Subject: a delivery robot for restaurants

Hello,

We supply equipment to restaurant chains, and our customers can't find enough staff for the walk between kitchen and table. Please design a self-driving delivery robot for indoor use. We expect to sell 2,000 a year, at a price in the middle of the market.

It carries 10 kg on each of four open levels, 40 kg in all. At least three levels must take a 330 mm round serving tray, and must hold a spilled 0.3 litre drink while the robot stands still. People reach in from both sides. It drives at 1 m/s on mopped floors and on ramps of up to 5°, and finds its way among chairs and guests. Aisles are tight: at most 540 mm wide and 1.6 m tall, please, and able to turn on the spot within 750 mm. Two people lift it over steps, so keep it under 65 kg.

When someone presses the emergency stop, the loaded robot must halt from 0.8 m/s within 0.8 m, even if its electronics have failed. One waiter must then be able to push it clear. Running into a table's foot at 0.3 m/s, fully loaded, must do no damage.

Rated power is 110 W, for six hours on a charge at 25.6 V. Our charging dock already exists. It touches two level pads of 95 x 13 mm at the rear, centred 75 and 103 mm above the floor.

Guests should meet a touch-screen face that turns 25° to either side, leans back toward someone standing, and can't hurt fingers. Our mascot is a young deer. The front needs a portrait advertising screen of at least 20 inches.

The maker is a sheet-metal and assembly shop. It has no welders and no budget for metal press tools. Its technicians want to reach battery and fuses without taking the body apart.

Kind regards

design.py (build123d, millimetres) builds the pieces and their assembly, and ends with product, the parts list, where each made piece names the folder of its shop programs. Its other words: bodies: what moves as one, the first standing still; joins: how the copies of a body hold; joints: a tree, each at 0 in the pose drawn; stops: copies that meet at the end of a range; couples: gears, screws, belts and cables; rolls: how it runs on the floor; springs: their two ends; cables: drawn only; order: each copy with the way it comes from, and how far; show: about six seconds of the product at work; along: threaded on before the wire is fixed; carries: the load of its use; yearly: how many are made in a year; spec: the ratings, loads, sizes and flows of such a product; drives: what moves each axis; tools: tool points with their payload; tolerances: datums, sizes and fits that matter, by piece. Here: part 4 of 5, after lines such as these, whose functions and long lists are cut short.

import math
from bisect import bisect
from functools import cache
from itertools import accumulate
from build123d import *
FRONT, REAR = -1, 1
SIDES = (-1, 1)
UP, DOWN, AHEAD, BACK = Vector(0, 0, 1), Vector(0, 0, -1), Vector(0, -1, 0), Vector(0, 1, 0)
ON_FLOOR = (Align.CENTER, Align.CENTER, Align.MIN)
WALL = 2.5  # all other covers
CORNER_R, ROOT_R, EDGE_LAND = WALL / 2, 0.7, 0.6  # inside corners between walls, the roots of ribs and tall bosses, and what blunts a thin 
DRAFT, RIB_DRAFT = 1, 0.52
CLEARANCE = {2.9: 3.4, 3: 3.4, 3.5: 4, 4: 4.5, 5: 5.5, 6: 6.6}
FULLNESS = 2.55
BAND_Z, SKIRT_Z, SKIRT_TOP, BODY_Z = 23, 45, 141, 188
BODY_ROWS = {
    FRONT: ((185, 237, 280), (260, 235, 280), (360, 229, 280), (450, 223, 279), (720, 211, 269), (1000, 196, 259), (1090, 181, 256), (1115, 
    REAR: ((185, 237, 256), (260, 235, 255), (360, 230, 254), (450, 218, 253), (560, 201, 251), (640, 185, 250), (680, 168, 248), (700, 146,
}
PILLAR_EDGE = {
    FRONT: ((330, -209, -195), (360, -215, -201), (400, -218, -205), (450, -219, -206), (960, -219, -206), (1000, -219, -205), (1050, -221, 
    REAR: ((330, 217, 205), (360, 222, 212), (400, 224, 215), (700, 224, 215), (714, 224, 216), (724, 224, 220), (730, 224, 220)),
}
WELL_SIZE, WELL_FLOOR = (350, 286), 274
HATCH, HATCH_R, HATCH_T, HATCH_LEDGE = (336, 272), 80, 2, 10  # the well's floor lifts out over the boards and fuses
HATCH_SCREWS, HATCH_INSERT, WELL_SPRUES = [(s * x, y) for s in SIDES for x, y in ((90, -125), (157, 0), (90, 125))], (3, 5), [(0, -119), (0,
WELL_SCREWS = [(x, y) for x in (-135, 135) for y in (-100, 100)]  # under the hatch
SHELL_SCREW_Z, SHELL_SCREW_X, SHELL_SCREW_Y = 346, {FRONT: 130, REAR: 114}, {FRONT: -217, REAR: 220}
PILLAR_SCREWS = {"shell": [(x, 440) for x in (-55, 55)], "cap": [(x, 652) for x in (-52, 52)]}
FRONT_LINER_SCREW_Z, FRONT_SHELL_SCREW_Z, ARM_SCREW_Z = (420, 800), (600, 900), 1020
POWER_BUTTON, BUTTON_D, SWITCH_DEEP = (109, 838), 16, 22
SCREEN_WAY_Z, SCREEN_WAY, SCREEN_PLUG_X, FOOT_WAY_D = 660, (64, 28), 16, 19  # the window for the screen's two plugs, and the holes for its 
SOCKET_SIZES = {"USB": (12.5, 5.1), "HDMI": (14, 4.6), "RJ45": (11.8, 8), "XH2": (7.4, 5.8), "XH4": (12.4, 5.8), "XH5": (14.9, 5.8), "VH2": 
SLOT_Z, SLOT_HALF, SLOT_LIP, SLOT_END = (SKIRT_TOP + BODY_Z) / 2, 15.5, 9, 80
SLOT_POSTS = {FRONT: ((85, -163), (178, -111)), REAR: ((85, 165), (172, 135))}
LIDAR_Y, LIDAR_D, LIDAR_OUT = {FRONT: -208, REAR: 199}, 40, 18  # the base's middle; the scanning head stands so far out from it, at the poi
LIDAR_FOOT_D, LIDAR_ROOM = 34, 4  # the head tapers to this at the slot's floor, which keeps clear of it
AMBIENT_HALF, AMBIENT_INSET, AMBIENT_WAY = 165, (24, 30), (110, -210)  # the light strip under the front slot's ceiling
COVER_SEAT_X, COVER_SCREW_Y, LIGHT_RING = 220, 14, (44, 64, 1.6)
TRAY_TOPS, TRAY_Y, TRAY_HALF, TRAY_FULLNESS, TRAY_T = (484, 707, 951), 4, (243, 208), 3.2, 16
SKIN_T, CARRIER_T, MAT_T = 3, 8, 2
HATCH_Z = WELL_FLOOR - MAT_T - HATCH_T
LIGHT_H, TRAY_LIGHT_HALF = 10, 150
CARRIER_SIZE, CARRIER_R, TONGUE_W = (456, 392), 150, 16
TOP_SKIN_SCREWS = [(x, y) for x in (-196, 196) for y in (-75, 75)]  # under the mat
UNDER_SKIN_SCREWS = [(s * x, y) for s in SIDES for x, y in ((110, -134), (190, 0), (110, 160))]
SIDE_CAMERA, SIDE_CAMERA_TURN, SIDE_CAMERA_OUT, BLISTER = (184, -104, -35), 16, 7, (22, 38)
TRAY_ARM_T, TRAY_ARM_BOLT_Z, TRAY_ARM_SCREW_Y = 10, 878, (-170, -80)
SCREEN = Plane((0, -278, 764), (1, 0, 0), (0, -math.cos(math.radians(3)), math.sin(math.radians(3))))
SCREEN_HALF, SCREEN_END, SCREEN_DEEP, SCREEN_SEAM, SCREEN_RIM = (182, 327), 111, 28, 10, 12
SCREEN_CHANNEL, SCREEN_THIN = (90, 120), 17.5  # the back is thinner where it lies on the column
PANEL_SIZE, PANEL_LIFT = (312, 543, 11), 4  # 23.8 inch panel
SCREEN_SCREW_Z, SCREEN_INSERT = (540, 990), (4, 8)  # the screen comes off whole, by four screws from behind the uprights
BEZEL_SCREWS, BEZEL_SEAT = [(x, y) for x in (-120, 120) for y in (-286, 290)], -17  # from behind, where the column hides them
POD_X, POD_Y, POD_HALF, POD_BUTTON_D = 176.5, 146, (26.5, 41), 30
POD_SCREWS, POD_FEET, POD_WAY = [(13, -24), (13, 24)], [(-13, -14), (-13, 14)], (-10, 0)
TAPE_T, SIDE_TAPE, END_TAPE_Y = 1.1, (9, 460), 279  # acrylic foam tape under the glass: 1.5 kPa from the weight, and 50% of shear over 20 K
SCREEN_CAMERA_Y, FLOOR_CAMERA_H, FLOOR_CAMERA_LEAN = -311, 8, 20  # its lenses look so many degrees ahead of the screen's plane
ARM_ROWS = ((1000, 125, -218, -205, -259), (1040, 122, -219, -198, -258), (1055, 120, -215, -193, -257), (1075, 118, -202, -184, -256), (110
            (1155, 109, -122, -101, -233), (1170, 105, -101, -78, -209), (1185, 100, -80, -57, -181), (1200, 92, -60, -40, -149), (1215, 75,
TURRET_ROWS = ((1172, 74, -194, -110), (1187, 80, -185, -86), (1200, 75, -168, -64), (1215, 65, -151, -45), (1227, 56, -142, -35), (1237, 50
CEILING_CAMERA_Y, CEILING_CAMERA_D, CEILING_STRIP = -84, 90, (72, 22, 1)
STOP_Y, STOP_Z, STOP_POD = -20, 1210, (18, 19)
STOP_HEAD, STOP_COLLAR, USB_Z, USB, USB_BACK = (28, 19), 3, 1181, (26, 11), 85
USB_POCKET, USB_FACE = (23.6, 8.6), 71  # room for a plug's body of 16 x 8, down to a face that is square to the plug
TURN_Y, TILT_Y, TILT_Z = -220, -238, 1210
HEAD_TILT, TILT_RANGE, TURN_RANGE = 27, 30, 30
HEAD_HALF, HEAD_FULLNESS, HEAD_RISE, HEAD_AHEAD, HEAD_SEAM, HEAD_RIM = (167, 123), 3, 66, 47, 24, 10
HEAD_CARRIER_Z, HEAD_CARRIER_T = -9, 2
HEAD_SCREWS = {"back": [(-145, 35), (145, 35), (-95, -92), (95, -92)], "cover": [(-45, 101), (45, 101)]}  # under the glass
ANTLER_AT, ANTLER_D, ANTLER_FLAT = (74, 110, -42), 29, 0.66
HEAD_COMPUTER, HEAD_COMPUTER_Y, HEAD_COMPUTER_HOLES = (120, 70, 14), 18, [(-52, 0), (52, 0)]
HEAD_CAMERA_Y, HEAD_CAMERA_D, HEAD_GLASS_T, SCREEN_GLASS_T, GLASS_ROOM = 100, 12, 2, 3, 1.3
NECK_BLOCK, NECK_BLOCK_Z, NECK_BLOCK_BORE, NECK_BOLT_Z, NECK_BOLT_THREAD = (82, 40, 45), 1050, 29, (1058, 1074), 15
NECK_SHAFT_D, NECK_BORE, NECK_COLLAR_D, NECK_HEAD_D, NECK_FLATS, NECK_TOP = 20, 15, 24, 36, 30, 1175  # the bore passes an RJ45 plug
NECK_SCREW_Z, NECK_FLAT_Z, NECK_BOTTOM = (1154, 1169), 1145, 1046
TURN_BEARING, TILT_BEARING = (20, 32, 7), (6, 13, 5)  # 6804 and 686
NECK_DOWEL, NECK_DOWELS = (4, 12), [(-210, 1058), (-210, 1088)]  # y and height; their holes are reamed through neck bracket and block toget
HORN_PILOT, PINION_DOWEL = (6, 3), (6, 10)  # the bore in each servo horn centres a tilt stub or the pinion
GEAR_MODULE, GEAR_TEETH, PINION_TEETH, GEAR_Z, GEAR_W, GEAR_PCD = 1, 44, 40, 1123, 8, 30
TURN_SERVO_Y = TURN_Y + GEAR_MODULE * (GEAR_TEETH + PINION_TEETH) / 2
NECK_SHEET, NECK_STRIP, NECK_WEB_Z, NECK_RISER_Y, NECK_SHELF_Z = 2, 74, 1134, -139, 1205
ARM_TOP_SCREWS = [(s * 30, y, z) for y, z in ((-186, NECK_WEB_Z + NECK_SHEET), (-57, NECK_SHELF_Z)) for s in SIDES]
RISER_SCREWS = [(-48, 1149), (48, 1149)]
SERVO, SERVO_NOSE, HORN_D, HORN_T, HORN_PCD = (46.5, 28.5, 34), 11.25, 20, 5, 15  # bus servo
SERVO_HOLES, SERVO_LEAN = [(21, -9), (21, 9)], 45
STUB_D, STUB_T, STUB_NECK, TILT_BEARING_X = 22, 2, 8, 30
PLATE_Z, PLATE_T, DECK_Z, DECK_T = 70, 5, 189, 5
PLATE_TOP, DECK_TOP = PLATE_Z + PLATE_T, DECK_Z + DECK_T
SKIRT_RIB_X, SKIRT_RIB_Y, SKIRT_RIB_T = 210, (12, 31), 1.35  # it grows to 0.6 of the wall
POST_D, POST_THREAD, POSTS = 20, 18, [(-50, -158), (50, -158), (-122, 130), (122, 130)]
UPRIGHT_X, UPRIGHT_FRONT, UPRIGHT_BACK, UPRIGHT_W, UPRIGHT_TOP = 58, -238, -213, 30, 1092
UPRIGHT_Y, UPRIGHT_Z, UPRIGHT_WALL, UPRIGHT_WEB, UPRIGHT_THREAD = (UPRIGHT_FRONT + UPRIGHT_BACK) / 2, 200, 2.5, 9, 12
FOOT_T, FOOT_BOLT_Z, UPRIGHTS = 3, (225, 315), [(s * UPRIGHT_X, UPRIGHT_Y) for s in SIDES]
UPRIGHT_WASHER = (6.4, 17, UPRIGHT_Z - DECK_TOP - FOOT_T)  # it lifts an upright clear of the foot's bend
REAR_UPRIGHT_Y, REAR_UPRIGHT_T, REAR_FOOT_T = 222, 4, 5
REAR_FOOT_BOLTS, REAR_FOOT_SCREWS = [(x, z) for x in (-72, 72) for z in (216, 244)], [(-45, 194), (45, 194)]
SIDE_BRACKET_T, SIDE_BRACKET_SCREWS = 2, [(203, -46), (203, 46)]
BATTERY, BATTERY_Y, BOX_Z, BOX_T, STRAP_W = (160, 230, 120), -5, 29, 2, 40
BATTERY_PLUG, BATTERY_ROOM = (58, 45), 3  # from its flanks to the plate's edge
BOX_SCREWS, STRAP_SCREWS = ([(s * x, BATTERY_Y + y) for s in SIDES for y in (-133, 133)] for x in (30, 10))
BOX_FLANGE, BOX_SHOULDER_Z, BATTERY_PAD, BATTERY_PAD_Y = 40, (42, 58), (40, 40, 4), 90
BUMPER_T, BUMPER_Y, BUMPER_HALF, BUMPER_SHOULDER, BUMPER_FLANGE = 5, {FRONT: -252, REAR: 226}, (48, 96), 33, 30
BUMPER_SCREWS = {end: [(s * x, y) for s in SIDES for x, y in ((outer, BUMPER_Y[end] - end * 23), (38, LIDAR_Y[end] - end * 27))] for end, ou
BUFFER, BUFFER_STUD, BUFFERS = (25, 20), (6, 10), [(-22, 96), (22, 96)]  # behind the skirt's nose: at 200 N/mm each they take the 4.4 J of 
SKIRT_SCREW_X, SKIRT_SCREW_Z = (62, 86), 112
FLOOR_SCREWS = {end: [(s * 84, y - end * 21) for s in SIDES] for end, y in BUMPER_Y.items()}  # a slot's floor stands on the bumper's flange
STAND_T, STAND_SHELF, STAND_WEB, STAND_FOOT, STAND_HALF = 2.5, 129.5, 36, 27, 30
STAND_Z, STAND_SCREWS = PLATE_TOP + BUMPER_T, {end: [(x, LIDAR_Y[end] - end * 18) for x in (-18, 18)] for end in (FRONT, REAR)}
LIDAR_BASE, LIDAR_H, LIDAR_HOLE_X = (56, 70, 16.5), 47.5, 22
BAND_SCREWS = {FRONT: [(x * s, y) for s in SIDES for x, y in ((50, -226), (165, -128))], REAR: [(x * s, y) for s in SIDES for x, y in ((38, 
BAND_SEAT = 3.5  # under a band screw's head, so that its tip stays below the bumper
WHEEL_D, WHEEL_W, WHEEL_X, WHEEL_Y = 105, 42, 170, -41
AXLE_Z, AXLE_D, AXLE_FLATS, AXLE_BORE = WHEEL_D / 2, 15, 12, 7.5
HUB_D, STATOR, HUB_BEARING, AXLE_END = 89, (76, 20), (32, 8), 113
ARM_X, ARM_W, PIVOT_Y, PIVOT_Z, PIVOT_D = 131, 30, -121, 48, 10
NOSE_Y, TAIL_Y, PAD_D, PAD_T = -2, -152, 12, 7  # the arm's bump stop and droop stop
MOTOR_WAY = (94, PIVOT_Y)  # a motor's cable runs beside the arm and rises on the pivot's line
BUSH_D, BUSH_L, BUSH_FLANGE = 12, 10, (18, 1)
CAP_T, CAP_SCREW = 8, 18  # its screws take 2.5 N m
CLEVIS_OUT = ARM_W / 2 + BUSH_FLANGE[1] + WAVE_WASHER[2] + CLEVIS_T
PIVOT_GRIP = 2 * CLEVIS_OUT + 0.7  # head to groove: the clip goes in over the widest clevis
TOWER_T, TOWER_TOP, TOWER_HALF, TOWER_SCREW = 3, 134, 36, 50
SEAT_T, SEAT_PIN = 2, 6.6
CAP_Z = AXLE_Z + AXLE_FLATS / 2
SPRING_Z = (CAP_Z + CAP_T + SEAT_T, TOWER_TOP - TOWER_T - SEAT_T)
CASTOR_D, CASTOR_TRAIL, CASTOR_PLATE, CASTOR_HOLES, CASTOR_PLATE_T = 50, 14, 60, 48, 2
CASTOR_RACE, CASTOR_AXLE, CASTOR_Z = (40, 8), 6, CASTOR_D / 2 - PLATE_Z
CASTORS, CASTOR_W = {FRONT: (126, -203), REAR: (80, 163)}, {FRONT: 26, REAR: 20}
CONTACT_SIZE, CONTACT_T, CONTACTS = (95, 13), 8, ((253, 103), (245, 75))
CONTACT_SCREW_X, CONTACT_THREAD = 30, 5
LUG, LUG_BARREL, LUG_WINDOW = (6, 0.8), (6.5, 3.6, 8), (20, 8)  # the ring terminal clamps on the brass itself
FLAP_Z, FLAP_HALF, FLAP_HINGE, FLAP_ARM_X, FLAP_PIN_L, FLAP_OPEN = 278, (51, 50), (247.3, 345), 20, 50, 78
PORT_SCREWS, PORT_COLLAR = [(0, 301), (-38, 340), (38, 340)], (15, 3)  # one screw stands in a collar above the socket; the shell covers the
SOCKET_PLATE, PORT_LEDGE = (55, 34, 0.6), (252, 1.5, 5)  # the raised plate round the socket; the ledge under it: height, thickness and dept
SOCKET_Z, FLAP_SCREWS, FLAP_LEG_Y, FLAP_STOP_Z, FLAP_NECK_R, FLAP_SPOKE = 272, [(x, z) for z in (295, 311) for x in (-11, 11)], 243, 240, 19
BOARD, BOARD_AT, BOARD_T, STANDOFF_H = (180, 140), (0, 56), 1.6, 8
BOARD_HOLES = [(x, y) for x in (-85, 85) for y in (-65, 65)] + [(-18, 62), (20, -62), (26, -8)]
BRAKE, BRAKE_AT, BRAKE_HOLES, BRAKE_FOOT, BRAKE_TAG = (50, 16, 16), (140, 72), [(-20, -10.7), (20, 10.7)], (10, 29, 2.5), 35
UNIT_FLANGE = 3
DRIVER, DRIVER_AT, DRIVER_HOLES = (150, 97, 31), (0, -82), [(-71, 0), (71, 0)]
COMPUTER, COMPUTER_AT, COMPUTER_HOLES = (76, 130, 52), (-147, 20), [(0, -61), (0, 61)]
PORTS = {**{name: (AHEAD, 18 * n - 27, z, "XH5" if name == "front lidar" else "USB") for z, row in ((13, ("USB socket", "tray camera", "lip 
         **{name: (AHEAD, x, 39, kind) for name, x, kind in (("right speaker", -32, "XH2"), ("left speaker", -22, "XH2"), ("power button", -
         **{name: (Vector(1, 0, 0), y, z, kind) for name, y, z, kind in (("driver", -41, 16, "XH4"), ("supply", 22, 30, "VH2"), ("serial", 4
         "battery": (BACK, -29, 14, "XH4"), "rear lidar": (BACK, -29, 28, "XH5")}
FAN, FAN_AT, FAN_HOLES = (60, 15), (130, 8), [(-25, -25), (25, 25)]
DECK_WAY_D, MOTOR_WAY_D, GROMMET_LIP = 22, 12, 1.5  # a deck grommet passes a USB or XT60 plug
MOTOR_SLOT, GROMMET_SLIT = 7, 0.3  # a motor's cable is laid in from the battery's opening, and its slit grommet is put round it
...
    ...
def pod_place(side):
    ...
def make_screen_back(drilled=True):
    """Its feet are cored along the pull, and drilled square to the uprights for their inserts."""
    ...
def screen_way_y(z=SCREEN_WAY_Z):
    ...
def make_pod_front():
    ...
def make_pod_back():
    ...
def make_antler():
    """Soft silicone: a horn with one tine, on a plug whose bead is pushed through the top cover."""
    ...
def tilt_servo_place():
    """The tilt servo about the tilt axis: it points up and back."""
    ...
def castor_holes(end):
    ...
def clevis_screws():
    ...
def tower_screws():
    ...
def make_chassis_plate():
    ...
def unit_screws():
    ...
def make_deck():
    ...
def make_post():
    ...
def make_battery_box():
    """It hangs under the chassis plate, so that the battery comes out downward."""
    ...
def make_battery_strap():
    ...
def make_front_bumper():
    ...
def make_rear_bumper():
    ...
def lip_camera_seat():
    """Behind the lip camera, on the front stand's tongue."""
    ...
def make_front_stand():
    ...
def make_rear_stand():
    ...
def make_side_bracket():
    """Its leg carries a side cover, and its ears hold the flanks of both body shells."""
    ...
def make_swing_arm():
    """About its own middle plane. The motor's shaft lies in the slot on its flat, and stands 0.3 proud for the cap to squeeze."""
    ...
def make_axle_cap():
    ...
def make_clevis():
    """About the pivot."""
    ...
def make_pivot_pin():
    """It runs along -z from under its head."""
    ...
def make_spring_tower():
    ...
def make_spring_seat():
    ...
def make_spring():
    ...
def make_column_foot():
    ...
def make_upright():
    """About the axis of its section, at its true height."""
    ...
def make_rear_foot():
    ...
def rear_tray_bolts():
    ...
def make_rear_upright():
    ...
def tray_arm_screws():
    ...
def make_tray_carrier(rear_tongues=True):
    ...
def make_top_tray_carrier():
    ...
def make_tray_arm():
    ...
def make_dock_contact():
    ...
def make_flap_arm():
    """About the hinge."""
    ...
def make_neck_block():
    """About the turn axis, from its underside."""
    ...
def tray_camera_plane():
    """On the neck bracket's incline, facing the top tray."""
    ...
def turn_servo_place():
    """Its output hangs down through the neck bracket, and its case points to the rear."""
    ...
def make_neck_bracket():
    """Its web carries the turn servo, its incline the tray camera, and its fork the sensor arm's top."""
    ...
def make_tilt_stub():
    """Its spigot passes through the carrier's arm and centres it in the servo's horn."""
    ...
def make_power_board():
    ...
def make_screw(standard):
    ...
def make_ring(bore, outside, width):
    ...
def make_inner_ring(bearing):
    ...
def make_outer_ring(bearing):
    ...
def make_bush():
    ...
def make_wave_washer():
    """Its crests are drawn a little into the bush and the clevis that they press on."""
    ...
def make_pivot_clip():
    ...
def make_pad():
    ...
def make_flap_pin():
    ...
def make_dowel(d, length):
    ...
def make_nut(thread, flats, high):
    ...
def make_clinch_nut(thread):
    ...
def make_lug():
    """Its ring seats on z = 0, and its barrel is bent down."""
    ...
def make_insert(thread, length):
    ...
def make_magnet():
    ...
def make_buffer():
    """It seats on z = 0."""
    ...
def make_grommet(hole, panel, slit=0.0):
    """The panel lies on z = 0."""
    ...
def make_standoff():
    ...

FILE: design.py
# ---------------------------------------------------------------- wheels


def make_hub_stator():
    """About the wheel's middle, z outward: a hollow shaft with two flats, and the wound stack."""
    end = AXLE_END - WHEEL_X
    with BuildPart() as stator:
        add(pin((0, 0, end), UP, AXLE_D, WHEEL_W / 2 - 3 - end))
        add([prism(frame(-10, 10, s * AXLE_FLATS / 2, s * 10), Plane.XY, end, -WHEEL_W / 2 - 2) for s in SIDES], mode=Mode.SUBTRACT)
        with BuildSketch():
            Circle(STATOR[0] / 2)
            with PolarLocations(STATOR[0] / 2 - 4, 27):
                Rectangle(16, 2.5, mode=Mode.SUBTRACT)
        extrude(amount=STATOR[1] / 2, both=True)
        add(pin((0, 0, end), UP, AXLE_BORE, -end), mode=Mode.SUBTRACT)
    return stator.part


def make_hub_bearing():
    return make_ring(AXLE_D, *HUB_BEARING)


def make_hub_rotor():
    """The magnet drum between two side covers."""
    r, half, gap, seat, inner = HUB_D / 2, WHEEL_W / 2, STATOR[0] / 2 + 0.6, HUB_BEARING[0] / 2 + 0.04, STATOR[1] / 2
    outside = [(0, half), (20, half), (23, half - 3), (27, half - 3), (27.5, half - 2), (29.5, half - 2), (30, half - 3), (r - 5, half - 3), (r - 3, half - 1), (r, half - 1)]
    room = [(seat, inner + HUB_BEARING[1] + 0.1), (seat, inner + 1), (seat + 3, inner + 1), (seat + 4, half - 6), (gap, half - 6)]
    below = lambda points: [(max(x, AXLE_D / 2 + 0.5), -z) for x, z in points]
    with BuildPart() as rotor:
        add(turned([*outside, *below(outside[::-1]), *below([(0, room[0][1]), *room]), *room[::-1], (0, room[0][1])]))
        with Locations((0, 0, half - 3)):
            with PolarLocations(r - 9, 6):
                Cylinder(2.7, 1.8, align=ON_FLOOR)
    return rotor.part


def make_tyre():
    with BuildPart() as tyre:
        Cylinder(WHEEL_D / 2, WHEEL_W)
        fillet(tyre.edges().filter_by(GeomType.CIRCLE), 5)
        Hole(HUB_D / 2)
        add([turned(frame(WHEEL_D / 2 - 1.5, WHEEL_D, z - 1, z + 1)) for z in (-12, -4, 4, 12)], mode=Mode.SUBTRACT)
    return tyre.part


def make_castor_plate():
    """Its top seats at z = 0."""
    race, high = CASTOR_RACE
    with BuildPart() as plate:
        with BuildSketch():
            RectangleRounded(CASTOR_PLATE, CASTOR_PLATE, 5)
            with GridLocations(CASTOR_HOLES, CASTOR_HOLES, 2, 2):
                Circle(CLEARANCE[5] / 2, mode=Mode.SUBTRACT)
        extrude(amount=-CASTOR_PLATE_T)
        crown = -2 * CASTOR_PLATE_T - high - 0.1
        add(turned([(0, -1), (0.36 * race, -1), (0.46 * race, -CASTOR_PLATE_T - high / 2 + 0.1), (4, -CASTOR_PLATE_T - high / 2 + 0.1), (4, crown), (6, crown), (4, crown - 1.8), (0, crown - 1.8)]))
    return plate.part


def make_castor_fork(end):
    """The wheel trails toward +y."""
    (race, high), t = CASTOR_RACE, CASTOR_PLATE_T
    leg, top = (CASTOR_W[end] + t) / 2 + 1, -t - high
    with BuildPart() as fork:
        add(bent([(-leg, -PLATE_Z), (-leg, top - t / 2), (leg, top - t / 2), (leg, -PLATE_Z)], t, ACROSS, -40, 40))
        with BuildSketch(Plane.YZ):
            with Locations((CASTOR_TRAIL, CASTOR_Z)):
                Circle(1.3 * CASTOR_AXLE)
            with Locations((0, top - high / 2)):
                Rectangle(race, high)
            make_hull()
        extrude(amount=race, both=True, mode=Mode.INTERSECT)
        add(turned([(0, top), (race / 2, top), (0.46 * race, top + high / 2), (0, top + high / 2)]))
        add(pin((0, 0, top - 3), UP, 8.2, 10), mode=Mode.SUBTRACT)
        add(pin((-leg, CASTOR_TRAIL, CASTOR_Z), (1, 0, 0), CASTOR_AXLE, 2 * leg))
        add([pin((s * leg, CASTOR_TRAIL, CASTOR_Z), (s, 0, 0), 10, 3) for s in SIDES])
    return fork.part


def make_castor_wheel(end):
    with BuildPart() as wheel:
        with Locations(Location((0, CASTOR_TRAIL, CASTOR_Z), (0, 90, 0))):
            Cylinder(CASTOR_D / 2, CASTOR_W[end])
            fillet(wheel.edges().filter_by(GeomType.CIRCLE), 4)
            with Locations((0, 0, -CASTOR_W[end] / 2), (0, 0, CASTOR_W[end] / 2)):
                Cylinder(0.34 * CASTOR_D, 4, mode=Mode.SUBTRACT)
            Cylinder(7, CASTOR_W[end] + 1.8)
            Hole(CASTOR_AXLE / 2 + 0.05)
    return wheel.part


# ---------------------------------------------------------------- electric units


def make_battery():
    with BuildPart() as battery:
        Box(*BATTERY, align=ON_FLOOR)
        fillet(battery.edges(), 4)
        with Locations((*BATTERY_PLUG, BATTERY[2])):
            Box(16, 26, 12, align=ON_FLOOR)
    return battery.part


def make_lidar():
    """Its scanning head stands toward -y."""
    r, foot = LIDAR_D / 2, LIDAR_FOOT_D / 2
    with BuildPart() as lidar:
        Box(*LIDAR_BASE, align=ON_FLOOR)
        fillet(lidar.edges().filter_by(Axis.Z), 14)
        add(turned([(0, 8), (foot, 8), (foot, SLOT_Z - SLOT_HALF - STAND_SHELF + 1), (r, LIDAR_H - 2), (r - 2, LIDAR_H), (0, LIDAR_H)], (0, -LIDAR_OUT, 0)))
        add(holes(both_sides([(LIDAR_HOLE_X, 0)]), 3, 0, 7), mode=Mode.SUBTRACT)
    return lidar.part


def make_stereo_camera():
    """It stands on z = 0 and looks toward -y. It has two threads below and two behind."""
    with BuildPart() as camera:
        Box(*CAMERA, align=ON_FLOOR)
        fillet(camera.edges().filter_by(Axis.Y), 2)
        add([pin((x, -CAMERA[1] / 2, CAMERA[2] / 2), BACK, d, 1) for x, d in ((-18, 6), (0, 4), (18, 6))], mode=Mode.SUBTRACT)
        add([pin((s * CAMERA_HOLE_X, CAMERA[1] / 2, CAMERA[2] / 2), AHEAD, 3, 6) for s in SIDES], mode=Mode.SUBTRACT)
        add(holes(both_sides([(CAMERA_HOLE_X, 0)]), 3, 0, 6), mode=Mode.SUBTRACT)
    return camera.part


def make_floor_camera():
    """It lies on z = 0 and looks toward -y, from a face that leans back."""
    (across, deep, _), high = CAMERA, FLOOR_CAMERA_H
    back, inward = high * math.tan(math.radians(FLOOR_CAMERA_LEAN)), BACK.rotate(Axis.X, -FLOOR_CAMERA_LEAN)
    with BuildPart() as camera:
        add(prism([(-deep / 2, 0), (deep / 2, 0), (deep / 2, high), (back - deep / 2, high)], Plane.YZ, -across / 2, across / 2))
        add([pin((x, (back - deep) / 2, high / 2), inward, d, 1) for x, d in ((-18, 6), (0, 4), (18, 6))], mode=Mode.SUBTRACT)
        add(holes(both_sides([(CAMERA_HOLE_X, 0)]), 3, 0, 6), mode=Mode.SUBTRACT)
    return camera.part


def make_tray_camera():
    with BuildPart() as camera:
        with BuildSketch():
            SlotOverall(CAMERA_WINDOW, 12)
        extrude(amount=CAMERA[1])
        add(holes([(-14, 0), (14, 0)], 6, CAMERA[1] - 1, 1) + holes(both_sides([(CAMERA_HOLE_X, 0)]), 3, 0, 6), mode=Mode.SUBTRACT)
    return camera.part


def make_ceiling_camera():
    """Its window lies on z = 0, with a sunk strip across the lens and a ring of six lamps."""
    with BuildPart() as camera:
        add(turned([(0, -22), (17, -22), (17, 0), (CEILING_CAMERA_D / 2 - CORNER_R, 0), (CEILING_CAMERA_D / 2, CORNER_R), (CEILING_CAMERA_D / 2, MAT_T), (9, MAT_T), (7, 0.5), (0, 0.5)]))
        with Locations((0, 0, MAT_T)):
            Box(*CEILING_STRIP, mode=Mode.SUBTRACT)
            with PolarLocations(36, 6, 30):
                Cylinder(2, 1, mode=Mode.SUBTRACT)
    return camera.part


def make_head_camera():
    with BuildPart() as camera:
        add(turned([(0, -12), (HEAD_CAMERA_D / 2, -12), (HEAD_CAMERA_D / 2, -HEAD_GLASS_T), (3.8, -HEAD_GLASS_T), (3.8, -0.2), (2, -0.2), (0, -0.8)]))
    return camera.part


def make_screen_glass():
    with BuildPart() as glass:
        extrude(Face(screen_outline(SCREEN_RIM + GLASS_ROOM, 0)), SCREEN_GLASS_T, DOWN)
    return glass.part


def make_head_glass():
    with BuildPart() as glass:
        extrude(Face(head_outline(HEAD_RIM + GLASS_ROOM, 0)), HEAD_GLASS_T, DOWN)
        with Locations((0, HEAD_CAMERA_Y)):
            Hole(4)
    return glass.part


def make_panel(size):
    """A display panel or a foam pad; its face is z = 0."""
    with BuildPart() as panel:
        Box(*size, align=(Align.CENTER, Align.CENTER, Align.MAX))
    return panel.part


def socket_mouth(face, kind):
    return prism(frame(*(s * size / 2 for size in SOCKET_SIZES[kind] for s in SIDES)), face, -7, 0)


def make_screen_panel():
    """Its sockets for video and supply face the column."""
    with BuildPart() as panel:
        add(make_panel(PANEL_SIZE))
        add([socket_mouth(Plane((s * SCREEN_PLUG_X, screen_way_y() - PANEL_LIFT, -PANEL_SIZE[2]), (1, 0, 0), DOWN), kind) for s, kind in zip(SIDES, ("HDMI", "VH2"))], mode=Mode.SUBTRACT)
    return panel.part


def finned_case(size, spots):
    """A case with a finned lid on a base plate that is screwed down at two ends."""
    width, deep, high = size[0] - 18 * bool(spots[0][0]), size[1] - 18 * bool(spots[0][1]), size[2] - 5
    with BuildPart() as case:
        Box(size[0], size[1], UNIT_FLANGE, align=ON_FLOOR)
        Box(width, deep, high, align=ON_FLOOR)
        with Locations((0, 0, high)):
            with GridLocations(0, 9, 1, deep // 9):
                Box(width, 2, 5, align=ON_FLOOR)
        add(holes(spots, CLEARANCE[4], 0, UNIT_FLANGE), mode=Mode.SUBTRACT)
    return case.part


def make_wheel_driver():
    return finned_case(DRIVER, DRIVER_HOLES)


def port_plane(name):
    """The mouth of one of the navigation computer's sockets, in its own coordinates."""
    out, along, z, _ = PORTS[name]
    return Plane(Vector(out.X * COMPUTER[0] / 2, out.Y * (COMPUTER[1] / 2 - 9), z) + UP.cross(out) * along, UP.cross(out), out)


def make_navigation_computer():
    with BuildPart() as computer:
        add(finned_case(COMPUTER, COMPUTER_HOLES))
        add([socket_mouth(port_plane(name), kind) for name, (*_, kind) in PORTS.items()], mode=Mode.SUBTRACT)
    return computer.part


def make_head_computer():
    with BuildPart() as computer:
        Box(*HEAD_COMPUTER, align=(Align.CENTER, Align.CENTER, Align.MAX))
        fillet(computer.edges().filter_by(Axis.Z), 4)
        add(holes(HEAD_COMPUTER_HOLES, 3, -6, 6), mode=Mode.SUBTRACT)
    return computer.part


def make_brake_resistor():
    """Wire-wound, in an aluminium case with two feet and a solder tag at each end."""
    long, wide, high = BRAKE_FOOT
    with BuildPart() as resistor:
        Box(*BRAKE, align=ON_FLOOR)
        for x, y in BRAKE_HOLES:
            with Locations((x, math.copysign(wide / 4, y))):
                Box(long, wide / 2, high, align=ON_FLOOR)
        add(pin((-BRAKE_TAG, 0, BRAKE[2] / 2), (1, 0, 0), 2.5, 2 * BRAKE_TAG))
        add([pin((x, y, high), UP, 6.4, BRAKE[2]) for x, y in BRAKE_HOLES] + holes(BRAKE_HOLES, 3.2, 0, high), mode=Mode.SUBTRACT)
    return resistor.part


def make_fan_frame():
    with BuildPart() as fan:
        with BuildSketch():
            RectangleRounded(FAN[0], FAN[0], 4)
            Circle(FAN[0] / 2 - 1.5, mode=Mode.SUBTRACT)
            with GridLocations(2 * FAN_HOLES[1][0], 2 * FAN_HOLES[1][1], 2, 2):
                Circle(2.15, mode=Mode.SUBTRACT)
        extrude(amount=FAN[1])
        Cylinder(14.5, 2.4, align=ON_FLOOR)
        with PolarLocations(21.5, 3):
            Box(16, 3, 2.4, align=ON_FLOOR)
    return fan.part


def make_fan_rotor():
    with BuildPart() as rotor:
        with Locations((0, 0, 2.4)):
            Cylinder(14.5, FAN[1] - 3, align=ON_FLOOR)
        with Locations((0, 0, 8.5)):
            with PolarLocations(19, 7):
                Box(15, 13, 1, rotation=(40, 0, 0))
    return rotor.part


def make_speaker():
    with BuildPart() as speaker:
        Box(*SPEAKER, align=ON_FLOOR)
        add(turned([(0, 0), (9, 0), (3, 4), (0, 3)], (0, -SPEAKER[1] / 2, SPEAKER[2] / 2), BACK), mode=Mode.SUBTRACT)
        with Locations((0, SPEAKER_SCREW_Y - UPRIGHT_Y)):
            Hole(CLEARANCE[3] / 2)
    return speaker.part


def make_servo_case():
    """About its output axis, z, halfway between the two horns."""
    with BuildPart() as case:
        with Locations((SERVO[0] / 2 - SERVO_NOSE, 0)):
            Box(*SERVO)
        fillet(case.edges().filter_by(Axis.Z), 3)
        Hole(3.05)
        add(holes(SERVO_HOLES, 3, -SERVO[2] / 2, 6) + holes(SERVO_HOLES, 3, SERVO[2] / 2 - 6, 6), mode=Mode.SUBTRACT)
    return case.part


def make_servo_output():
    near, far, r, deep = SERVO[2] / 2 + 0.05, SERVO[2] / 2 + HORN_T, HORN_PILOT[0] / 2, HORN_PILOT[1]
    with BuildPart() as output:
        add(turned([(0, -far), (HORN_D / 2, -far), (HORN_D / 2, -near), (3, -near), (3, near), (HORN_D / 2, near), (HORN_D / 2, far), (0, far)]))
        add(holes([(0, s * HORN_PCD / 2) for s in SIDES], 3, -far, 2 * far), mode=Mode.SUBTRACT)
        add([turned([(0, 0), (r + 0.4, 0), (r, 0.4), (r, deep), (0, deep)], UP * s * far, DOWN * s) for s in SIDES], mode=Mode.SUBTRACT)
    return output.part


def make_panel_switch(collar):
    """The threaded barrel of a 16 mm switch with its solder tabs; its collar seats on z = 0."""
    with BuildPart() as switch:
        add(turned([(0, collar), (8.3, collar), (9.2, collar - 0.8), (9.2, 0), (BUTTON_D / 2, 0), (BUTTON_D / 2, -12), (7, -12), (7, -SWITCH_DEEP + 4), (0, -SWITCH_DEEP + 4)]))
        add(turned(frame(6, 6.4, collar - 0.6, collar)), mode=Mode.SUBTRACT)
        with Locations((0, 0, -SWITCH_DEEP)):
            with GridLocations(6, 6, 2, 2):
                Box(2.8, 0.5, 4, align=ON_FLOOR)
    return switch.part

def make_stop_head():
    r, rise = STOP_HEAD[0] / 2, STOP_HEAD[1]
    with BuildPart() as head:
        add(turned([(0, STOP_COLLAR), (5.8, STOP_COLLAR), (5.8, STOP_COLLAR + 3), (r - 4, STOP_COLLAR + 3), (r, rise - 6), (r, rise - 2), (r - 2, rise - 0.6), (0, rise)]))
    return head.part


def make_pod_button():
    """Along z from the pod's middle. It is shut in between the screen's edge and the pod's wall."""
    r, out, back = POD_BUTTON_D / 2, POD_HALF[0], SCREEN_HALF[0] - POD_X + 0.05
    with BuildPart() as button:
        add(turned([(0, back), (11, back), (11, out - 7), (r + 1, out - 7), (r + 1, out - 5.2), (r, out - 5.2), (r, out - 1.8), (r - 2, out - 0.8), (r - 2.5, out - 1.3), (r - 3, out - 0.5), (0, out + 0.3)]))
    return button.part


def make_charge_socket():
    """GX20; its flange lies behind z = 0."""
    with BuildPart() as socket:
        add(turned([(0, -8.5), (10, -8.5), (10, -2.5), (12, -2.5), (12, 0), (10, 0), (10, 13), (8.5, 13), (8.5, 2), (0, 2)]))
        add(holes([(-5.5, 0), (5.5, 0)], 2.5, -13.5, 24))
    return socket.part


def make_usb_socket():
    """Its face follows the underside of the sensor arm; in place."""
    face = tray_camera_plane().z_dir
    with BuildPart() as socket:
        add(prism(stadium(USB[0] - 0.1, USB[1] - 0.1, (0, USB_Z)), ACROSS, 40, USB_BACK))
        split(bisect_by=Plane((0, row_at(ARM_ROWS, USB_Z)[2], USB_Z), z_dir=face), keep=Keep.BOTTOM)
        add(prism(stadium(*USB_POCKET, (0, USB_Z)), ACROSS, 40, USB_FACE), mode=Mode.SUBTRACT)
        add(prism(frame(-6.25, 6.25, USB_Z - 2.55, USB_Z + 2.55), ACROSS, 40, USB_FACE + 9), mode=Mode.SUBTRACT)  # USB type A
    return socket.part


def make_tray_light():
    """A side-firing strip on the edge of a tray carrier."""
    with BuildPart() as strip_light:
        with BuildSketch(Plane.XY.offset(SKIN_T + 1)):
            RectangleRounded(CARRIER_SIZE[0] + 3, CARRIER_SIZE[1] + 3, CARRIER_R + 1.5)
            RectangleRounded(*CARRIER_SIZE, CARRIER_R, mode=Mode.SUBTRACT)
            Rectangle(300, 2 * TRAY_LIGHT_HALF, align=(Align.MIN, Align.CENTER), mode=Mode.INTERSECT)
        extrude(amount=CARRIER_T - 2)
    return strip_light.part


def make_ambient_light():
    half, reach = row_at(BODY_ROWS[FRONT], BODY_Z)
    edges = [[(x, -y, 0) for x, y in even([p for p in arch(half - inset, reach - inset, FULLNESS, 60, DRAFT) if abs(p[0]) < AMBIENT_HALF], 15)] for inset in AMBIENT_INSET]
    with BuildPart() as strip_light:
        extrude(Face(closed([spline(edges[0]), spline(edges[1][::-1])])), 1.5, DOWN)
    return strip_light.part


# ---------------------------------------------------------------- places

ACROSS_WAYS = [Vector(s, 0, 0) for s in SIDES]
ENDS = (FRONT, REAR)


def facing(at, out):
    return Plane(at, z_dir=out).location


def on_top(spots, z, way=UP):
    return [facing((x, y, z), way) for x, y in spots]


def on_wall(spots, y, way):
    return [facing((x, y, z), way) for x, z in spots]


def within(frames, places):
    return [outer * place for outer in frames for place in places]


# Of each pair the first is on the robot's right (-x).
HOME = Location()
SWING_ARMS = [Pos(s * ARM_X, 0, 0) for s in SIDES]
PIVOTS = [Pos(s * ARM_X, PIVOT_Y, PIVOT_Z) for s in SIDES]
OUTWARD = [Plane((0, 0, 0), (0, s, 0), (s, 0, 0)).location for s in SIDES]
WHEELS = [Pos(s * WHEEL_X, WHEEL_Y, AXLE_Z) * turn for s, turn in zip(SIDES, OUTWARD)]
SPRINGS = [Pos(s * ARM_X, WHEEL_Y, 0) for s in SIDES]
CASTOR_PLACES = {end: [Pos(x, y, PLATE_Z) for x, y in both_sides([CASTORS[end]])] for end in ENDS}
COVERS = [Pos(s * COVER_SEAT_X, 0, SLOT_Z) * turn for s, turn in zip(SIDES, OUTWARD)]
SIDE_BRACKETS = [Rot(0, 0, 180), HOME]
CONTACT_PLACES = [Plane((0, y, z), (s, 0, 0), BACK).location for s, (y, z) in zip(SIDES, CONTACTS)]
TRAYS = [Pos(0, TRAY_Y, top - TRAY_T) for top in TRAY_TOPS]
ADVERT = SCREEN.location
PODS = [ADVERT * pod_place(s) for s in SIDES]
NECK, BALL = Pos(0, TURN_Y, 0), Pos(0, TILT_Y, TILT_Z)
PINION = Pos(0, TURN_SERVO_Y, GEAR_Z) * Rot(0, 0, 180 / PINION_TEETH)
HEAD = BALL * Rot(-HEAD_TILT, 0, 0) * ACROSS.location * Pos(0, HEAD_RISE, HEAD_AHEAD)
TILT_SIDES = [HEAD * Pos(0, -HEAD_RISE, -HEAD_AHEAD) * Rot(0, s * 90, 0) for s in SIDES]
TURN_BEARINGS = [NECK * Pos(0, 0, z) for z in (NECK_BLOCK_Z, NECK_BLOCK_Z + NECK_BLOCK[2] - TURN_BEARING[2])]
TILT_BEARINGS = within(TILT_SIDES, [Pos(0, 0, TILT_BEARING_X)])
ANTLERS = [HEAD * Pos(s * ANTLER_AT[0], *ANTLER_AT[1:]) * Rot(0, 90 * (1 - s), 0) for s in SIDES]
CAMERAS = [lip_camera_seat().location * Pos(0, -CAMERA[2] / 2, CAMERA[1] / 2) * Rot(-90, 0, 0), *(TRAYS[2] * blister_place(s) * Pos(SIDE_CAMERA_OUT, 0, WALL) * Rot(0, 0, 90) for s in SIDES), ADVERT * Pos(0, SCREEN_CAMERA_Y, WALL - SCREEN_THIN)]
POWER_SWITCH = facing((POWER_BUTTON[0], row_at(PILLAR_EDGE[FRONT], POWER_BUTTON[1])[1], POWER_BUTTON[1]), BACK)
MAIN_SWITCH, STOP = main_switch_plane().location, facing((0, STOP_Y, STOP_Z), BACK)
REAR_FACE = REAR_UPRIGHT_Y + REAR_UPRIGHT_T
SOCKET = Plane((0, REAR_FACE, SOCKET_Z), (1, 0, 0), BACK).location
BOARD_Z = DECK_TOP + STANDOFF_H
STUB_X = SERVO[2] / 2 + HORN_T + HEAD_CARRIER_T
CAMERA_HOLES = both_sides([(CAMERA_HOLE_X, 0)])
HORN_HOLES = [(0, s * HORN_PCD / 2) for s in SIDES]
SCREEN_SCREWS = both_sides([(UPRIGHT_X, z) for z in SCREEN_SCREW_Z])

# Every machine screw is pre-coated with thread locker; the coat is left out of its name
SCREWS = {
    "Castor screw": ("ISO7380 M5x8", on_top(castor_holes(FRONT) + castor_holes(REAR), PLATE_Z - CASTOR_PLATE_T, DOWN)),
    "Cap screw": ("ISO4762 M5x16", within(SPRINGS, on_top([(0, s * CAP_SCREW) for s in SIDES], CAP_Z + CAP_T))),
    "Clevis screw": ("ISO4762 M5x10", on_top(clevis_screws(), PLATE_TOP)),
    "Tower screw": ("ISO4762 M5x8", on_top(tower_screws(), PLATE_TOP + TOWER_T)),
    "Strap screw": ("ISO4762 M4x6", on_top(STRAP_SCREWS, PLATE_TOP + BOX_T)),
    "Battery screw": ("ISO4762 M4x8", on_top(BOX_SCREWS, PLATE_Z - BOX_T, DOWN)),
    "Post screw": ("ISO4762 M6x20", on_top(POSTS, PLATE_Z, DOWN) + on_top(POSTS[:2], DECK_TOP + FOOT_T) + on_top(POSTS[2:], DECK_TOP)),
    "Lidar screw": ("ISO4762 M3x8", on_top([(s * LIDAR_HOLE_X, LIDAR_Y[end]) for end in ENDS for s in SIDES], STAND_SHELF - STAND_T, DOWN)),
    "Camera screw": ("ISO7380 M3x6", within([lip_camera_seat().location], on_top(CAMERA_HOLES, -STAND_T, DOWN)) + within([tray_camera_plane().location], on_top(CAMERA_HOLES, -NECK_SHEET, DOWN))),
    "Sunk camera screw": ("ISO10642 M3x6", within(CAMERAS[1:], on_top(CAMERA_HOLES, -WALL, DOWN))),
    "Skirt screw": ("TAPPING 3.5x13", [place for end in ENDS for place in on_wall(both_sides([(x, SKIRT_SCREW_Z) for x in SKIRT_SCREW_X]), BUMPER_Y[end] - end * BUMPER_T, AHEAD * end)]),
    "Ear screw": ("ISO7380 M4x6", on_top(ear_screws(FRONT) + ear_screws(REAR), PLATE_Z - SKIRT_RIB_T, DOWN)),
    "Lug screw": ("ISO7380 M3x5", within(CONTACT_PLACES, on_top([(0, 0)], -LUG[1], DOWN))),
    "Contact screw": ("ISO7380 M3x6", within(CONTACT_PLACES, on_top(both_sides([(CONTACT_SCREW_X, 0)]), -WALL, DOWN))),
    "Stand screw": ("ISO10642 M4x10", on_top(STAND_SCREWS[FRONT] + STAND_SCREWS[REAR], PLATE_TOP, DOWN)),
    "Bumper screw": ("ISO4762 M5x10", on_top(BUMPER_SCREWS[FRONT] + BUMPER_SCREWS[REAR], PLATE_Z, DOWN)),
    "Slot screw": ("TAPPING 3.5x16", on_top(both_sides(SLOT_POSTS[FRONT]) + both_sides(SLOT_POSTS[REAR]), DECK_TOP)),
    "Floor screw": ("TAPPING 3.5x16", on_top(FLOOR_SCREWS[FRONT] + FLOOR_SCREWS[REAR], STAND_SHELF - BUMPER_T, DOWN)),
    "Foot screw": ("ISO4762 M5x10", on_top(REAR_FOOT_SCREWS, DECK_TOP + REAR_FOOT_T)),
    "Upright screw": ("ISO4762 M6x20", on_top(UPRIGHTS, DECK_Z, DOWN)),
    "Board screw": ("ISO7380 M3x6", on_top(around(BOARD_AT, BOARD_HOLES), BOARD_Z + BOARD_T)),
    "Unit screw": ("ISO4762 M4x8", on_top(unit_screws(), DECK_TOP + UNIT_FLANGE)),
    "Brake screw": ("ISO4762 M3x8", on_top(around(BRAKE_AT, BRAKE_HOLES), DECK_TOP + BRAKE_FOOT[2])),
    "Fan screw": ("ISO4762 M4x20", on_top(around(FAN_AT, FAN_HOLES), DECK_TOP + FAN[1])),
    "Cover screw": ("TAPPING 3.5x16", within(COVERS, on_top(both_sides([(COVER_SCREW_Y, 0)]), -SIDE_BRACKET_T, DOWN))),
    "Bracket screw": ("ISO4762 M4x6", on_top(both_sides(SIDE_BRACKET_SCREWS), DECK_TOP + SIDE_BRACKET_T)),
    "Well screw": ("ISO7380 M4x8", on_top(WELL_SCREWS, DECK_TOP + WALL)),
    "Hatch screw": ("ISO10642 M3x8", on_top(HATCH_SCREWS, HATCH_Z + HATCH_T)),
    "Upright bolt": ("ISO4762 M6x20", [facing(out * (UPRIGHT_X + UPRIGHT_W / 2 + FOOT_T) + Vector(0, UPRIGHT_Y, z), out) for out in ACROSS_WAYS for z in FOOT_BOLT_Z]),
    "Neck bolt": ("ISO4762 M5x45", [facing(out * (UPRIGHT_X + UPRIGHT_W / 2) + Vector(0, UPRIGHT_Y, z), out) for out in ACROSS_WAYS for z in NECK_BOLT_Z]),
    "Turn servo screw": ("ISO7380 M3x6", within([turn_servo_place()], on_top(SERVO_HOLES, SERVO[2] / 2 + NECK_SHEET))),
    "Pinion screw": ("ISO7380 M3x12", within([PINION], on_top(HORN_HOLES, 0, DOWN))),
    "Gear screw": ("ISO4762 M3x16", within([NECK], on_top([(0, s * GEAR_PCD / 2) for s in SIDES], GEAR_Z, DOWN))),
    "Speaker screw": ("ISO7380 M3x30", on_top(both_sides([(UPRIGHT_X, SPEAKER_SCREW_Y)]), UPRIGHT_TOP + SPEAKER[2])),
    "Liner screw": ("ISO7380 M4x10", on_wall(both_sides([(UPRIGHT_X, z) for z in FRONT_LINER_SCREW_Z]), UPRIGHT_BACK + WALL, BACK)),
    "Skin screw": ("ISO10642 M3x8", within(TRAYS, on_top(TOP_SKIN_SCREWS, TRAY_T - MAT_T))),
    "Bottom screw": ("ISO10642 M3x8", within(TRAYS[:2], on_top(UNDER_SKIN_SCREWS, 0, DOWN))),
    "Belly screw": ("ISO7380 M3x8", within(TRAYS[2:], on_top(UNDER_SKIN_SCREWS, SKIN_T - WALL, DOWN))),
    "Tray arm screw": ("ISO10642 M4x20", within(TRAYS[2:], on_top(tray_arm_screws(), SKIN_T + CARRIER_T))),
    "Tray bolt": ("ISO4762 M4x35", on_wall([(s * UPRIGHT_X, z) for z in (*map(tray_bolt_z, TRAY_TOPS), TRAY_ARM_BOLT_Z) for s in SIDES], UPRIGHT_FRONT, AHEAD)),
    "Rear tray bolt": ("ISO4762 M4x16", on_wall(rear_tray_bolts(), REAR_FACE, BACK)),
    "Rear upright bolt": ("ISO4762 M5x10", on_wall(REAR_FOOT_BOLTS, REAR_FACE, BACK)),
    "Port screw": ("ISO7380 M4x8", on_wall(PORT_SCREWS, REAR_FACE + WALL, BACK)),
    "Flap screw": ("TAPPING 2.9x9.5", on_wall(FLAP_SCREWS, FLAP_LEG_Y - 2, AHEAD)),
    "Pillar screw": ("TAPPING 3.5x19", on_wall(PILLAR_SCREWS["shell"] + PILLAR_SCREWS["cap"], REAR_UPRIGHT_Y - WALL, AHEAD)),
    "Shell screw": ("TAPPING 3.5x13", [place for end in ENDS for place in on_wall(both_sides([(SHELL_SCREW_X[end], SHELL_SCREW_Z)]), SHELL_SCREW_Y[end] - end * WALL, AHEAD * end)]),
    "Column screw": ("ISO7380 M4x10", on_wall(both_sides([(UPRIGHT_X, z) for z in FRONT_SHELL_SCREW_Z]), UPRIGHT_FRONT - WALL, AHEAD)),
    "Bezel screw": ("TAPPING 3.5x13", within([ADVERT], on_top(BEZEL_SCREWS, BEZEL_SEAT - WALL, DOWN))),
    "Pod foot screw": ("TAPPING 2.9x9.5", within(PODS, on_top(POD_FEET, WALL - SCREEN_DEEP / 2))),
    "Pod screw": ("TAPPING 2.9x13", within(PODS, on_top(POD_SCREWS, -WALL - 0.1, DOWN))),
    "Screen screw": ("ISO4762 M4x35", on_wall(SCREEN_SCREWS, UPRIGHT_BACK, BACK)),
    "Arm top screw": ("TAPPING 3.5x13", [facing(Vector(tip) + DOWN * NECK_SHEET, DOWN) for tip in ARM_TOP_SCREWS[2:]]),
    "Long arm top screw": ("TAPPING 3.5x32", [facing(Vector(tip) + DOWN * NECK_SHEET, DOWN) for tip in ARM_TOP_SCREWS[:2]]),
    "Arm screw": ("ISO7380 M4x10", on_wall(both_sides([(UPRIGHT_X, ARM_SCREW_Z)]), UPRIGHT_BACK + WALL, BACK)),
    "Riser screw": ("ISO7380 M4x8", on_wall(RISER_SCREWS, NECK_RISER_Y + NECK_SHEET / 2 + WALL, BACK)),
    "Stub screw": ("ISO7380 M3x8", within(TILT_SIDES, on_top(HORN_HOLES, STUB_X + STUB_T))),
    "Head computer screw": ("ISO7380 M3x6", within([HEAD], on_top(around((0, HEAD_COMPUTER_Y), HEAD_COMPUTER_HOLES), HEAD_CARRIER_Z))),
    "Tilt servo screw": ("ISO7380 M3x6", within([BALL * tilt_servo_place()], [place for s in SIDES for place in on_top(SERVO_HOLES, s * (SERVO[2] / 2 + WALL), UP * s)])),
    "Neck screw": ("ISO7380 M4x10", [facing(out * (NECK_FLATS / 2 + WALL) + Vector(0, TURN_Y, z), out) for out in ACROSS_WAYS for z in NECK_SCREW_Z]),
    "Head screw": ("TAPPING 3.5x32", within([HEAD], on_top(HEAD_SCREWS["back"] + HEAD_SCREWS["cover"], HEAD_CARRIER_Z + WALL))),
    "Band screw": ("ISO7380 M4x8", on_top(BAND_SCREWS[FRONT] + BAND_SCREWS[REAR], PLATE_Z - BAND_SEAT, DOWN)),
}


def screws(name):
    standard, places = SCREWS[name]
    screw = make_screw(standard)
    return [place * screw for place in places]


if __name__ == "__main__":
    post = make_post()
    clinch_nut = make_clinch_nut(4)
    nose_buffer = make_buffer()
    deck_grommet = make_grommet(DECK_WAY_D, DECK_T)
    motor_grommet = make_grommet(MOTOR_WAY_D, PLATE_T, GROMMET_SLIT)
    side_bracket = make_side_bracket()
    swing_arm = make_swing_arm()
    pivot_bush = make_bush()
    wave_washer = make_wave_washer()
    clevis = make_clevis()
    pivot_pin = make_pivot_pin()
    pivot_clip = make_pivot_clip()
    axle_cap = make_axle_cap()
    spring_seat = make_spring_seat()
    spring = make_spring()
    spring_tower = make_spring_tower()
    stop_pad = make_pad()
    hub_stator = make_hub_stator()
    hub_bearing = make_hub_bearing()
    hub_rotor = make_hub_rotor()
    tyre = make_tyre()
    front_castor_plate = make_castor_plate()
    front_castor_fork = make_castor_fork(FRONT)
    front_castor_wheel = make_castor_wheel(FRONT)
    rear_castor_plate = make_castor_plate()
    rear_castor_fork = make_castor_fork(REAR)
    rear_castor_wheel = make_castor_wheel(REAR)
    side_cover = make_side_cover()
    side_light = make_side_light()
    light_ring = make_ring(*LIGHT_RING)
    lidar = make_lidar()
    stereo_camera = make_stereo_camera()
    dock_contact = make_dock_contact()
    switch_nut = make_nut(BUTTON_D, 19, 2.5)
    standoff = make_standoff()
    upright = make_upright()
    tray_carrier = make_tray_carrier()
    tray_skin = make_tray_skin()
    tray_bottom = make_tray_bottom()
    tray_arm = make_tray_arm()
    left_diffuser = make_left_diffuser()
    right_diffuser = make_right_diffuser()
    tray_light = make_tray_light()
    tray_mat = make_tray_mat()
    end_tape = make_end_tape()
    side_tape = make_panel((*SIDE_TAPE, TAPE_T))
    pod_front = make_pod_front()
    pod_back = make_pod_back()
    pod_button = make_pod_button()
    speaker = make_speaker()
    turn_bearing_outer = make_outer_ring(TURN_BEARING)
    turn_bearing_inner = make_inner_ring(TURN_BEARING)
    neck_dowel = make_dowel(*NECK_DOWEL)
    servo_case = make_servo_case()
    servo_output = make_servo_output()
    tilt_bearing_outer = make_outer_ring(TILT_BEARING)
    tilt_bearing_inner = make_inner_ring(TILT_BEARING)
    tilt_stub = make_tilt_stub()
    hatch_insert = make_insert(*HATCH_INSERT)
    screen_insert = make_insert(*SCREEN_INSERT)
    riser_nut = make_clinch_nut(4)
    flap_magnet = make_magnet()
    upright_washer = make_ring(*UPRIGHT_WASHER)
    battery_pad = make_panel(BATTERY_PAD)
    contact_lug = make_lug()
    antler = make_antler()
    assembly = Compound(children=[
        HOME * make_chassis_plate(),  # Chassis plate-1
        HOME * make_deck(),  # Deck-1
        *[place * post for place in on_top(POSTS, PLATE_TOP)],  # Post
        HOME * make_battery_box(),  # Battery box-1
        HOME * make_battery_strap(),  # Battery strap-1
        Pos(0, BATTERY_Y, BOX_Z + BOX_T) * make_battery(),  # Battery-1
        HOME * make_front_bumper(),  # Front bumper-1
        HOME * make_rear_bumper(),  # Rear bumper-1
        *[place * nose_buffer for place in on_wall(BUFFERS, BUMPER_Y[FRONT], AHEAD)],  # Nose buffer
        HOME * make_front_stand(),  # Front stand-1
        HOME * make_rear_stand(),  # Rear stand-1
        *[place * clinch_nut for place in on_top(STAND_SCREWS[FRONT] + STAND_SCREWS[REAR], STAND_Z + STAND_T)],  # Clinch nut
        *[place * deck_grommet for place in on_top(DECK_WAYS, DECK_Z)],  # Deck grommet
        *[place * motor_grommet for place in on_top(both_sides([MOTOR_WAY]), PLATE_Z)],  # Motor grommet
        *[place * side_bracket for place in SIDE_BRACKETS],  # Side bracket
        *[place * swing_arm for place in SWING_ARMS],  # Swing arm
        *[place * pivot_bush for place in within(PIVOTS, [facing(out * ARM_W / 2, out) for out in ACROSS_WAYS])],  # Pivot bush
        *[place * wave_washer for place in within(PIVOTS, [facing(out * (ARM_W / 2 + BUSH_FLANGE[1]), out) for out in ACROSS_WAYS])],  # Wave washer
        *[place * clevis for place in PIVOTS],  # Clevis
        *[place * pivot_pin for place in [pivot * facing(out * CLEVIS_OUT, out) for pivot, out in zip(PIVOTS, ACROSS_WAYS)]],  # Pivot pin
        *[place * pivot_clip for place in [pivot * Plane(out * (CLEVIS_OUT - PIVOT_GRIP - 0.05), UP, -out).location for pivot, out in zip(PIVOTS, ACROSS_WAYS)]],  # Pivot clip
        *[place * axle_cap for place in within(SPRINGS, [Pos(0, 0, CAP_Z)])],  # Axle cap
        *[place * spring_seat for place in within(SPRINGS, [Pos(0, 0, SPRING_Z[0] - SEAT_T), facing((0, 0, SPRING_Z[1] + SEAT_T), DOWN)])],  # Spring seat
        *[place * spring for place in within(SPRINGS, [Pos(0, 0, SPRING_Z[0])])],  # Spring
        *[place * spring_tower for place in SPRINGS],  # Spring tower
        *[place * stop_pad for place in on_top(both_sides([(ARM_X, TAIL_Y), (ARM_X, NOSE_Y)]), PLATE_Z)],  # Stop pad
        *[place * hub_stator for place in WHEELS],  # Hub stator
        *[place * hub_bearing for place in within(WHEELS, [facing(UP * s * STATOR[1] / 2, UP * s) for s in SIDES])],  # Hub bearing
        *[place * hub_rotor for place in WHEELS],  # Hub rotor
        *[place * tyre for place in WHEELS],  # Tyre
        *[place * front_castor_plate for place in CASTOR_PLACES[FRONT]],  # Front castor plate
        *[place * front_castor_fork for place in CASTOR_PLACES[FRONT]],  # Front castor fork

        *[place * front_castor_wheel for place in CASTOR_PLACES[FRONT]],  # Front castor wheel
        *[place * rear_castor_plate for place in CASTOR_PLACES[REAR]],  # Rear castor plate
        *[place * rear_castor_fork for place in CASTOR_PLACES[REAR]],  # Rear castor fork
        *[place * rear_castor_wheel for place in CASTOR_PLACES[REAR]],  # Rear castor wheel
        HOME * make_front_skirt(),  # Front skirt-1
        HOME * make_rear_skirt(),  # Rear skirt-1
        HOME * make_front_band(),  # Front band-1
        HOME * make_rear_band(),  # Rear band-1
        HOME * make_front_slot_floor(),  # Front slot floor-1
        lip_plane().location * make_lip_window(),  # Lip window-1
        HOME * make_rear_slot_floor(),  # Rear slot floor-1
        HOME * make_front_slot_ceiling(),  # Front slot ceiling-1
        HOME * make_rear_slot_ceiling(),  # Rear slot ceiling-1
        *[place * side_cover for place in COVERS],  # Side cover
        *[place * side_light for place in COVERS],  # Side light
        *[place * light_ring for place in within(COVERS, [Pos(0, 0, 2)])],  # Light ring
        Pos(0, 0, SLOT_Z + SLOT_HALF - 0.4) * make_ambient_light(),  # Ambient light-1
        *[place * lidar for place in [Pos(0, LIDAR_Y[end], STAND_SHELF) * Rot(0, 0, 90 * (1 + end)) for end in ENDS]],  # Lidar
        *[place * stereo_camera for place in CAMERAS[:3]],  # Stereo camera
        CAMERAS[3] * make_floor_camera(),  # Floor camera-1
        *[place * dock_contact for place in CONTACT_PLACES],  # Dock contact
        MAIN_SWITCH * make_panel_switch(1.5),  # Main switch-1
        POWER_SWITCH * make_panel_switch(1.5),  # Power button-1
        STOP * make_panel_switch(STOP_COLLAR),  # Stop switch-1
        STOP * make_stop_head(),  # Stop head-1
        *[place * switch_nut for place in within([MAIN_SWITCH, POWER_SWITCH, STOP], [facing(DOWN * WALL, DOWN)])],  # Switch nut
        *[place * standoff for place in on_top(around(BOARD_AT, BOARD_HOLES), DECK_TOP)],  # Standoff
        Pos(*BOARD_AT, BOARD_Z) * make_power_board(),  # Power board-1
        Pos(*DRIVER_AT, DECK_TOP) * make_wheel_driver(),  # Wheel driver-1
        Pos(*BRAKE_AT, DECK_TOP) * make_brake_resistor(),  # Brake resistor-1
        Pos(*COMPUTER_AT, DECK_TOP) * make_navigation_computer(),  # Navigation computer-1
        Pos(*FAN_AT, DECK_TOP) * make_fan_frame(),  # Fan frame-1
        Pos(*FAN_AT, DECK_TOP) * make_fan_rotor(),  # Fan rotor-1
        HOME * make_column_foot(),  # Column foot-1
        *[place * upright for place in [Pos(x, y, 0) for x, y in UPRIGHTS]],  # Upright
        HOME * make_rear_foot(),  # Rear foot-1
        HOME * make_rear_upright(),  # Rear upright-1
        HOME * make_front_shell(),  # Front shell-1
        HOME * make_rear_shell(),  # Rear shell-1
        HOME * make_pillar_cap(),  # Pillar cap-1
        HOME * make_front_liner(),  # Front liner-1
        HOME * make_rear_liner(),  # Rear liner-1
        HOME * make_well(),  # Well-1
        HOME * make_seam_seal(FRONT),  # Front seam seal-1
        HOME * make_seam_seal(REAR),  # Rear seam seal-1
        HOME * make_flap(),  # Flap-1
        Pos(0, 0, WELL_FLOOR - MAT_T) * make_well_mat(),  # Well mat-1
        HOME * make_charge_port(),  # Charge port-1
        Pos(0, *FLAP_HINGE) * make_flap_arm(),  # Flap arm-1
        facing((-FLAP_PIN_L / 2, *FLAP_HINGE), ACROSS_WAYS[1]) * make_flap_pin(),  # Flap pin-1
        SOCKET * make_charge_socket(),  # Charge socket-1
        SOCKET * Pos(0, 0, WALL + SOCKET_PLATE[2]) * make_nut(20, 23, 2),  # Socket nut-1
        *[place * tray_carrier for place in TRAYS[:2]],  # Tray carrier
        *[place * tray_skin for place in TRAYS[:2]],  # Tray skin
        *[place * tray_bottom for place in TRAYS[:2]],  # Tray bottom
        TRAYS[2] * make_top_tray_carrier(),  # Top tray carrier-1
        TRAYS[2] * make_top_tray_skin(),  # Top tray skin-1
        TRAYS[2] * make_belly(),  # Belly-1
        *[place * tray_arm for place in [Pos(s * UPRIGHT_X, 0, 0) for s in SIDES]],  # Tray arm
        *[place * left_diffuser for place in TRAYS],  # Left diffuser
        *[place * right_diffuser for place in TRAYS],  # Right diffuser
        *[place * tray_light for place in within(TRAYS, [Rot(0, 0, 180), HOME])],  # Tray light
        *[place * tray_mat for place in within(TRAYS, [Pos(0, 0, TRAY_T - MAT_T)])],  # Tray mat
        ADVERT * make_screen_back(),  # Screen back-1
        ADVERT * make_screen_bezel(),  # Screen bezel-1
        ADVERT * make_screen_glass(),  # Screen glass-1
        *[place * end_tape for place in within([ADVERT * Pos(0, 0, -SCREEN_GLASS_T - TAPE_T)], [Rot(0, 0, 180), HOME])],  # End tape
        *[place * side_tape for place in within([ADVERT], [Pos(s * (PANEL_SIZE[0] + SIDE_TAPE[0] + 4) / 2, 0, -SCREEN_GLASS_T) for s in SIDES])],  # Side tape
        ADVERT * Pos(0, PANEL_LIFT, -SCREEN_GLASS_T) * make_screen_panel(),  # Screen panel-1
        *[place * pod_front for place in PODS],  # Pod front
        *[place * pod_back for place in PODS],  # Pod back
        *[place * pod_button for place in within(PODS, [Rot(0, 90, 0)])],  # Pod button
        *[place * speaker for place in [Pos(s * UPRIGHT_X, UPRIGHT_Y, UPRIGHT_TOP) for s in SIDES]],  # Speaker
        HOME * make_arm_top(),  # Arm top-1
        HOME * make_arm_underside(),  # Arm underside-1
        Pos(0, CEILING_CAMERA_Y, TURRET_ROWS[-1][0] - MAT_T) * make_ceiling_camera(),  # Ceiling camera-1
        tray_camera_plane().location * make_tray_camera(),  # Tray camera-1
        HOME * make_usb_socket(),  # USB socket-1
        NECK * Pos(0, 0, NECK_BLOCK_Z) * make_neck_block(),  # Neck block-1
        HOME * make_neck_bracket(),  # Neck bracket-1
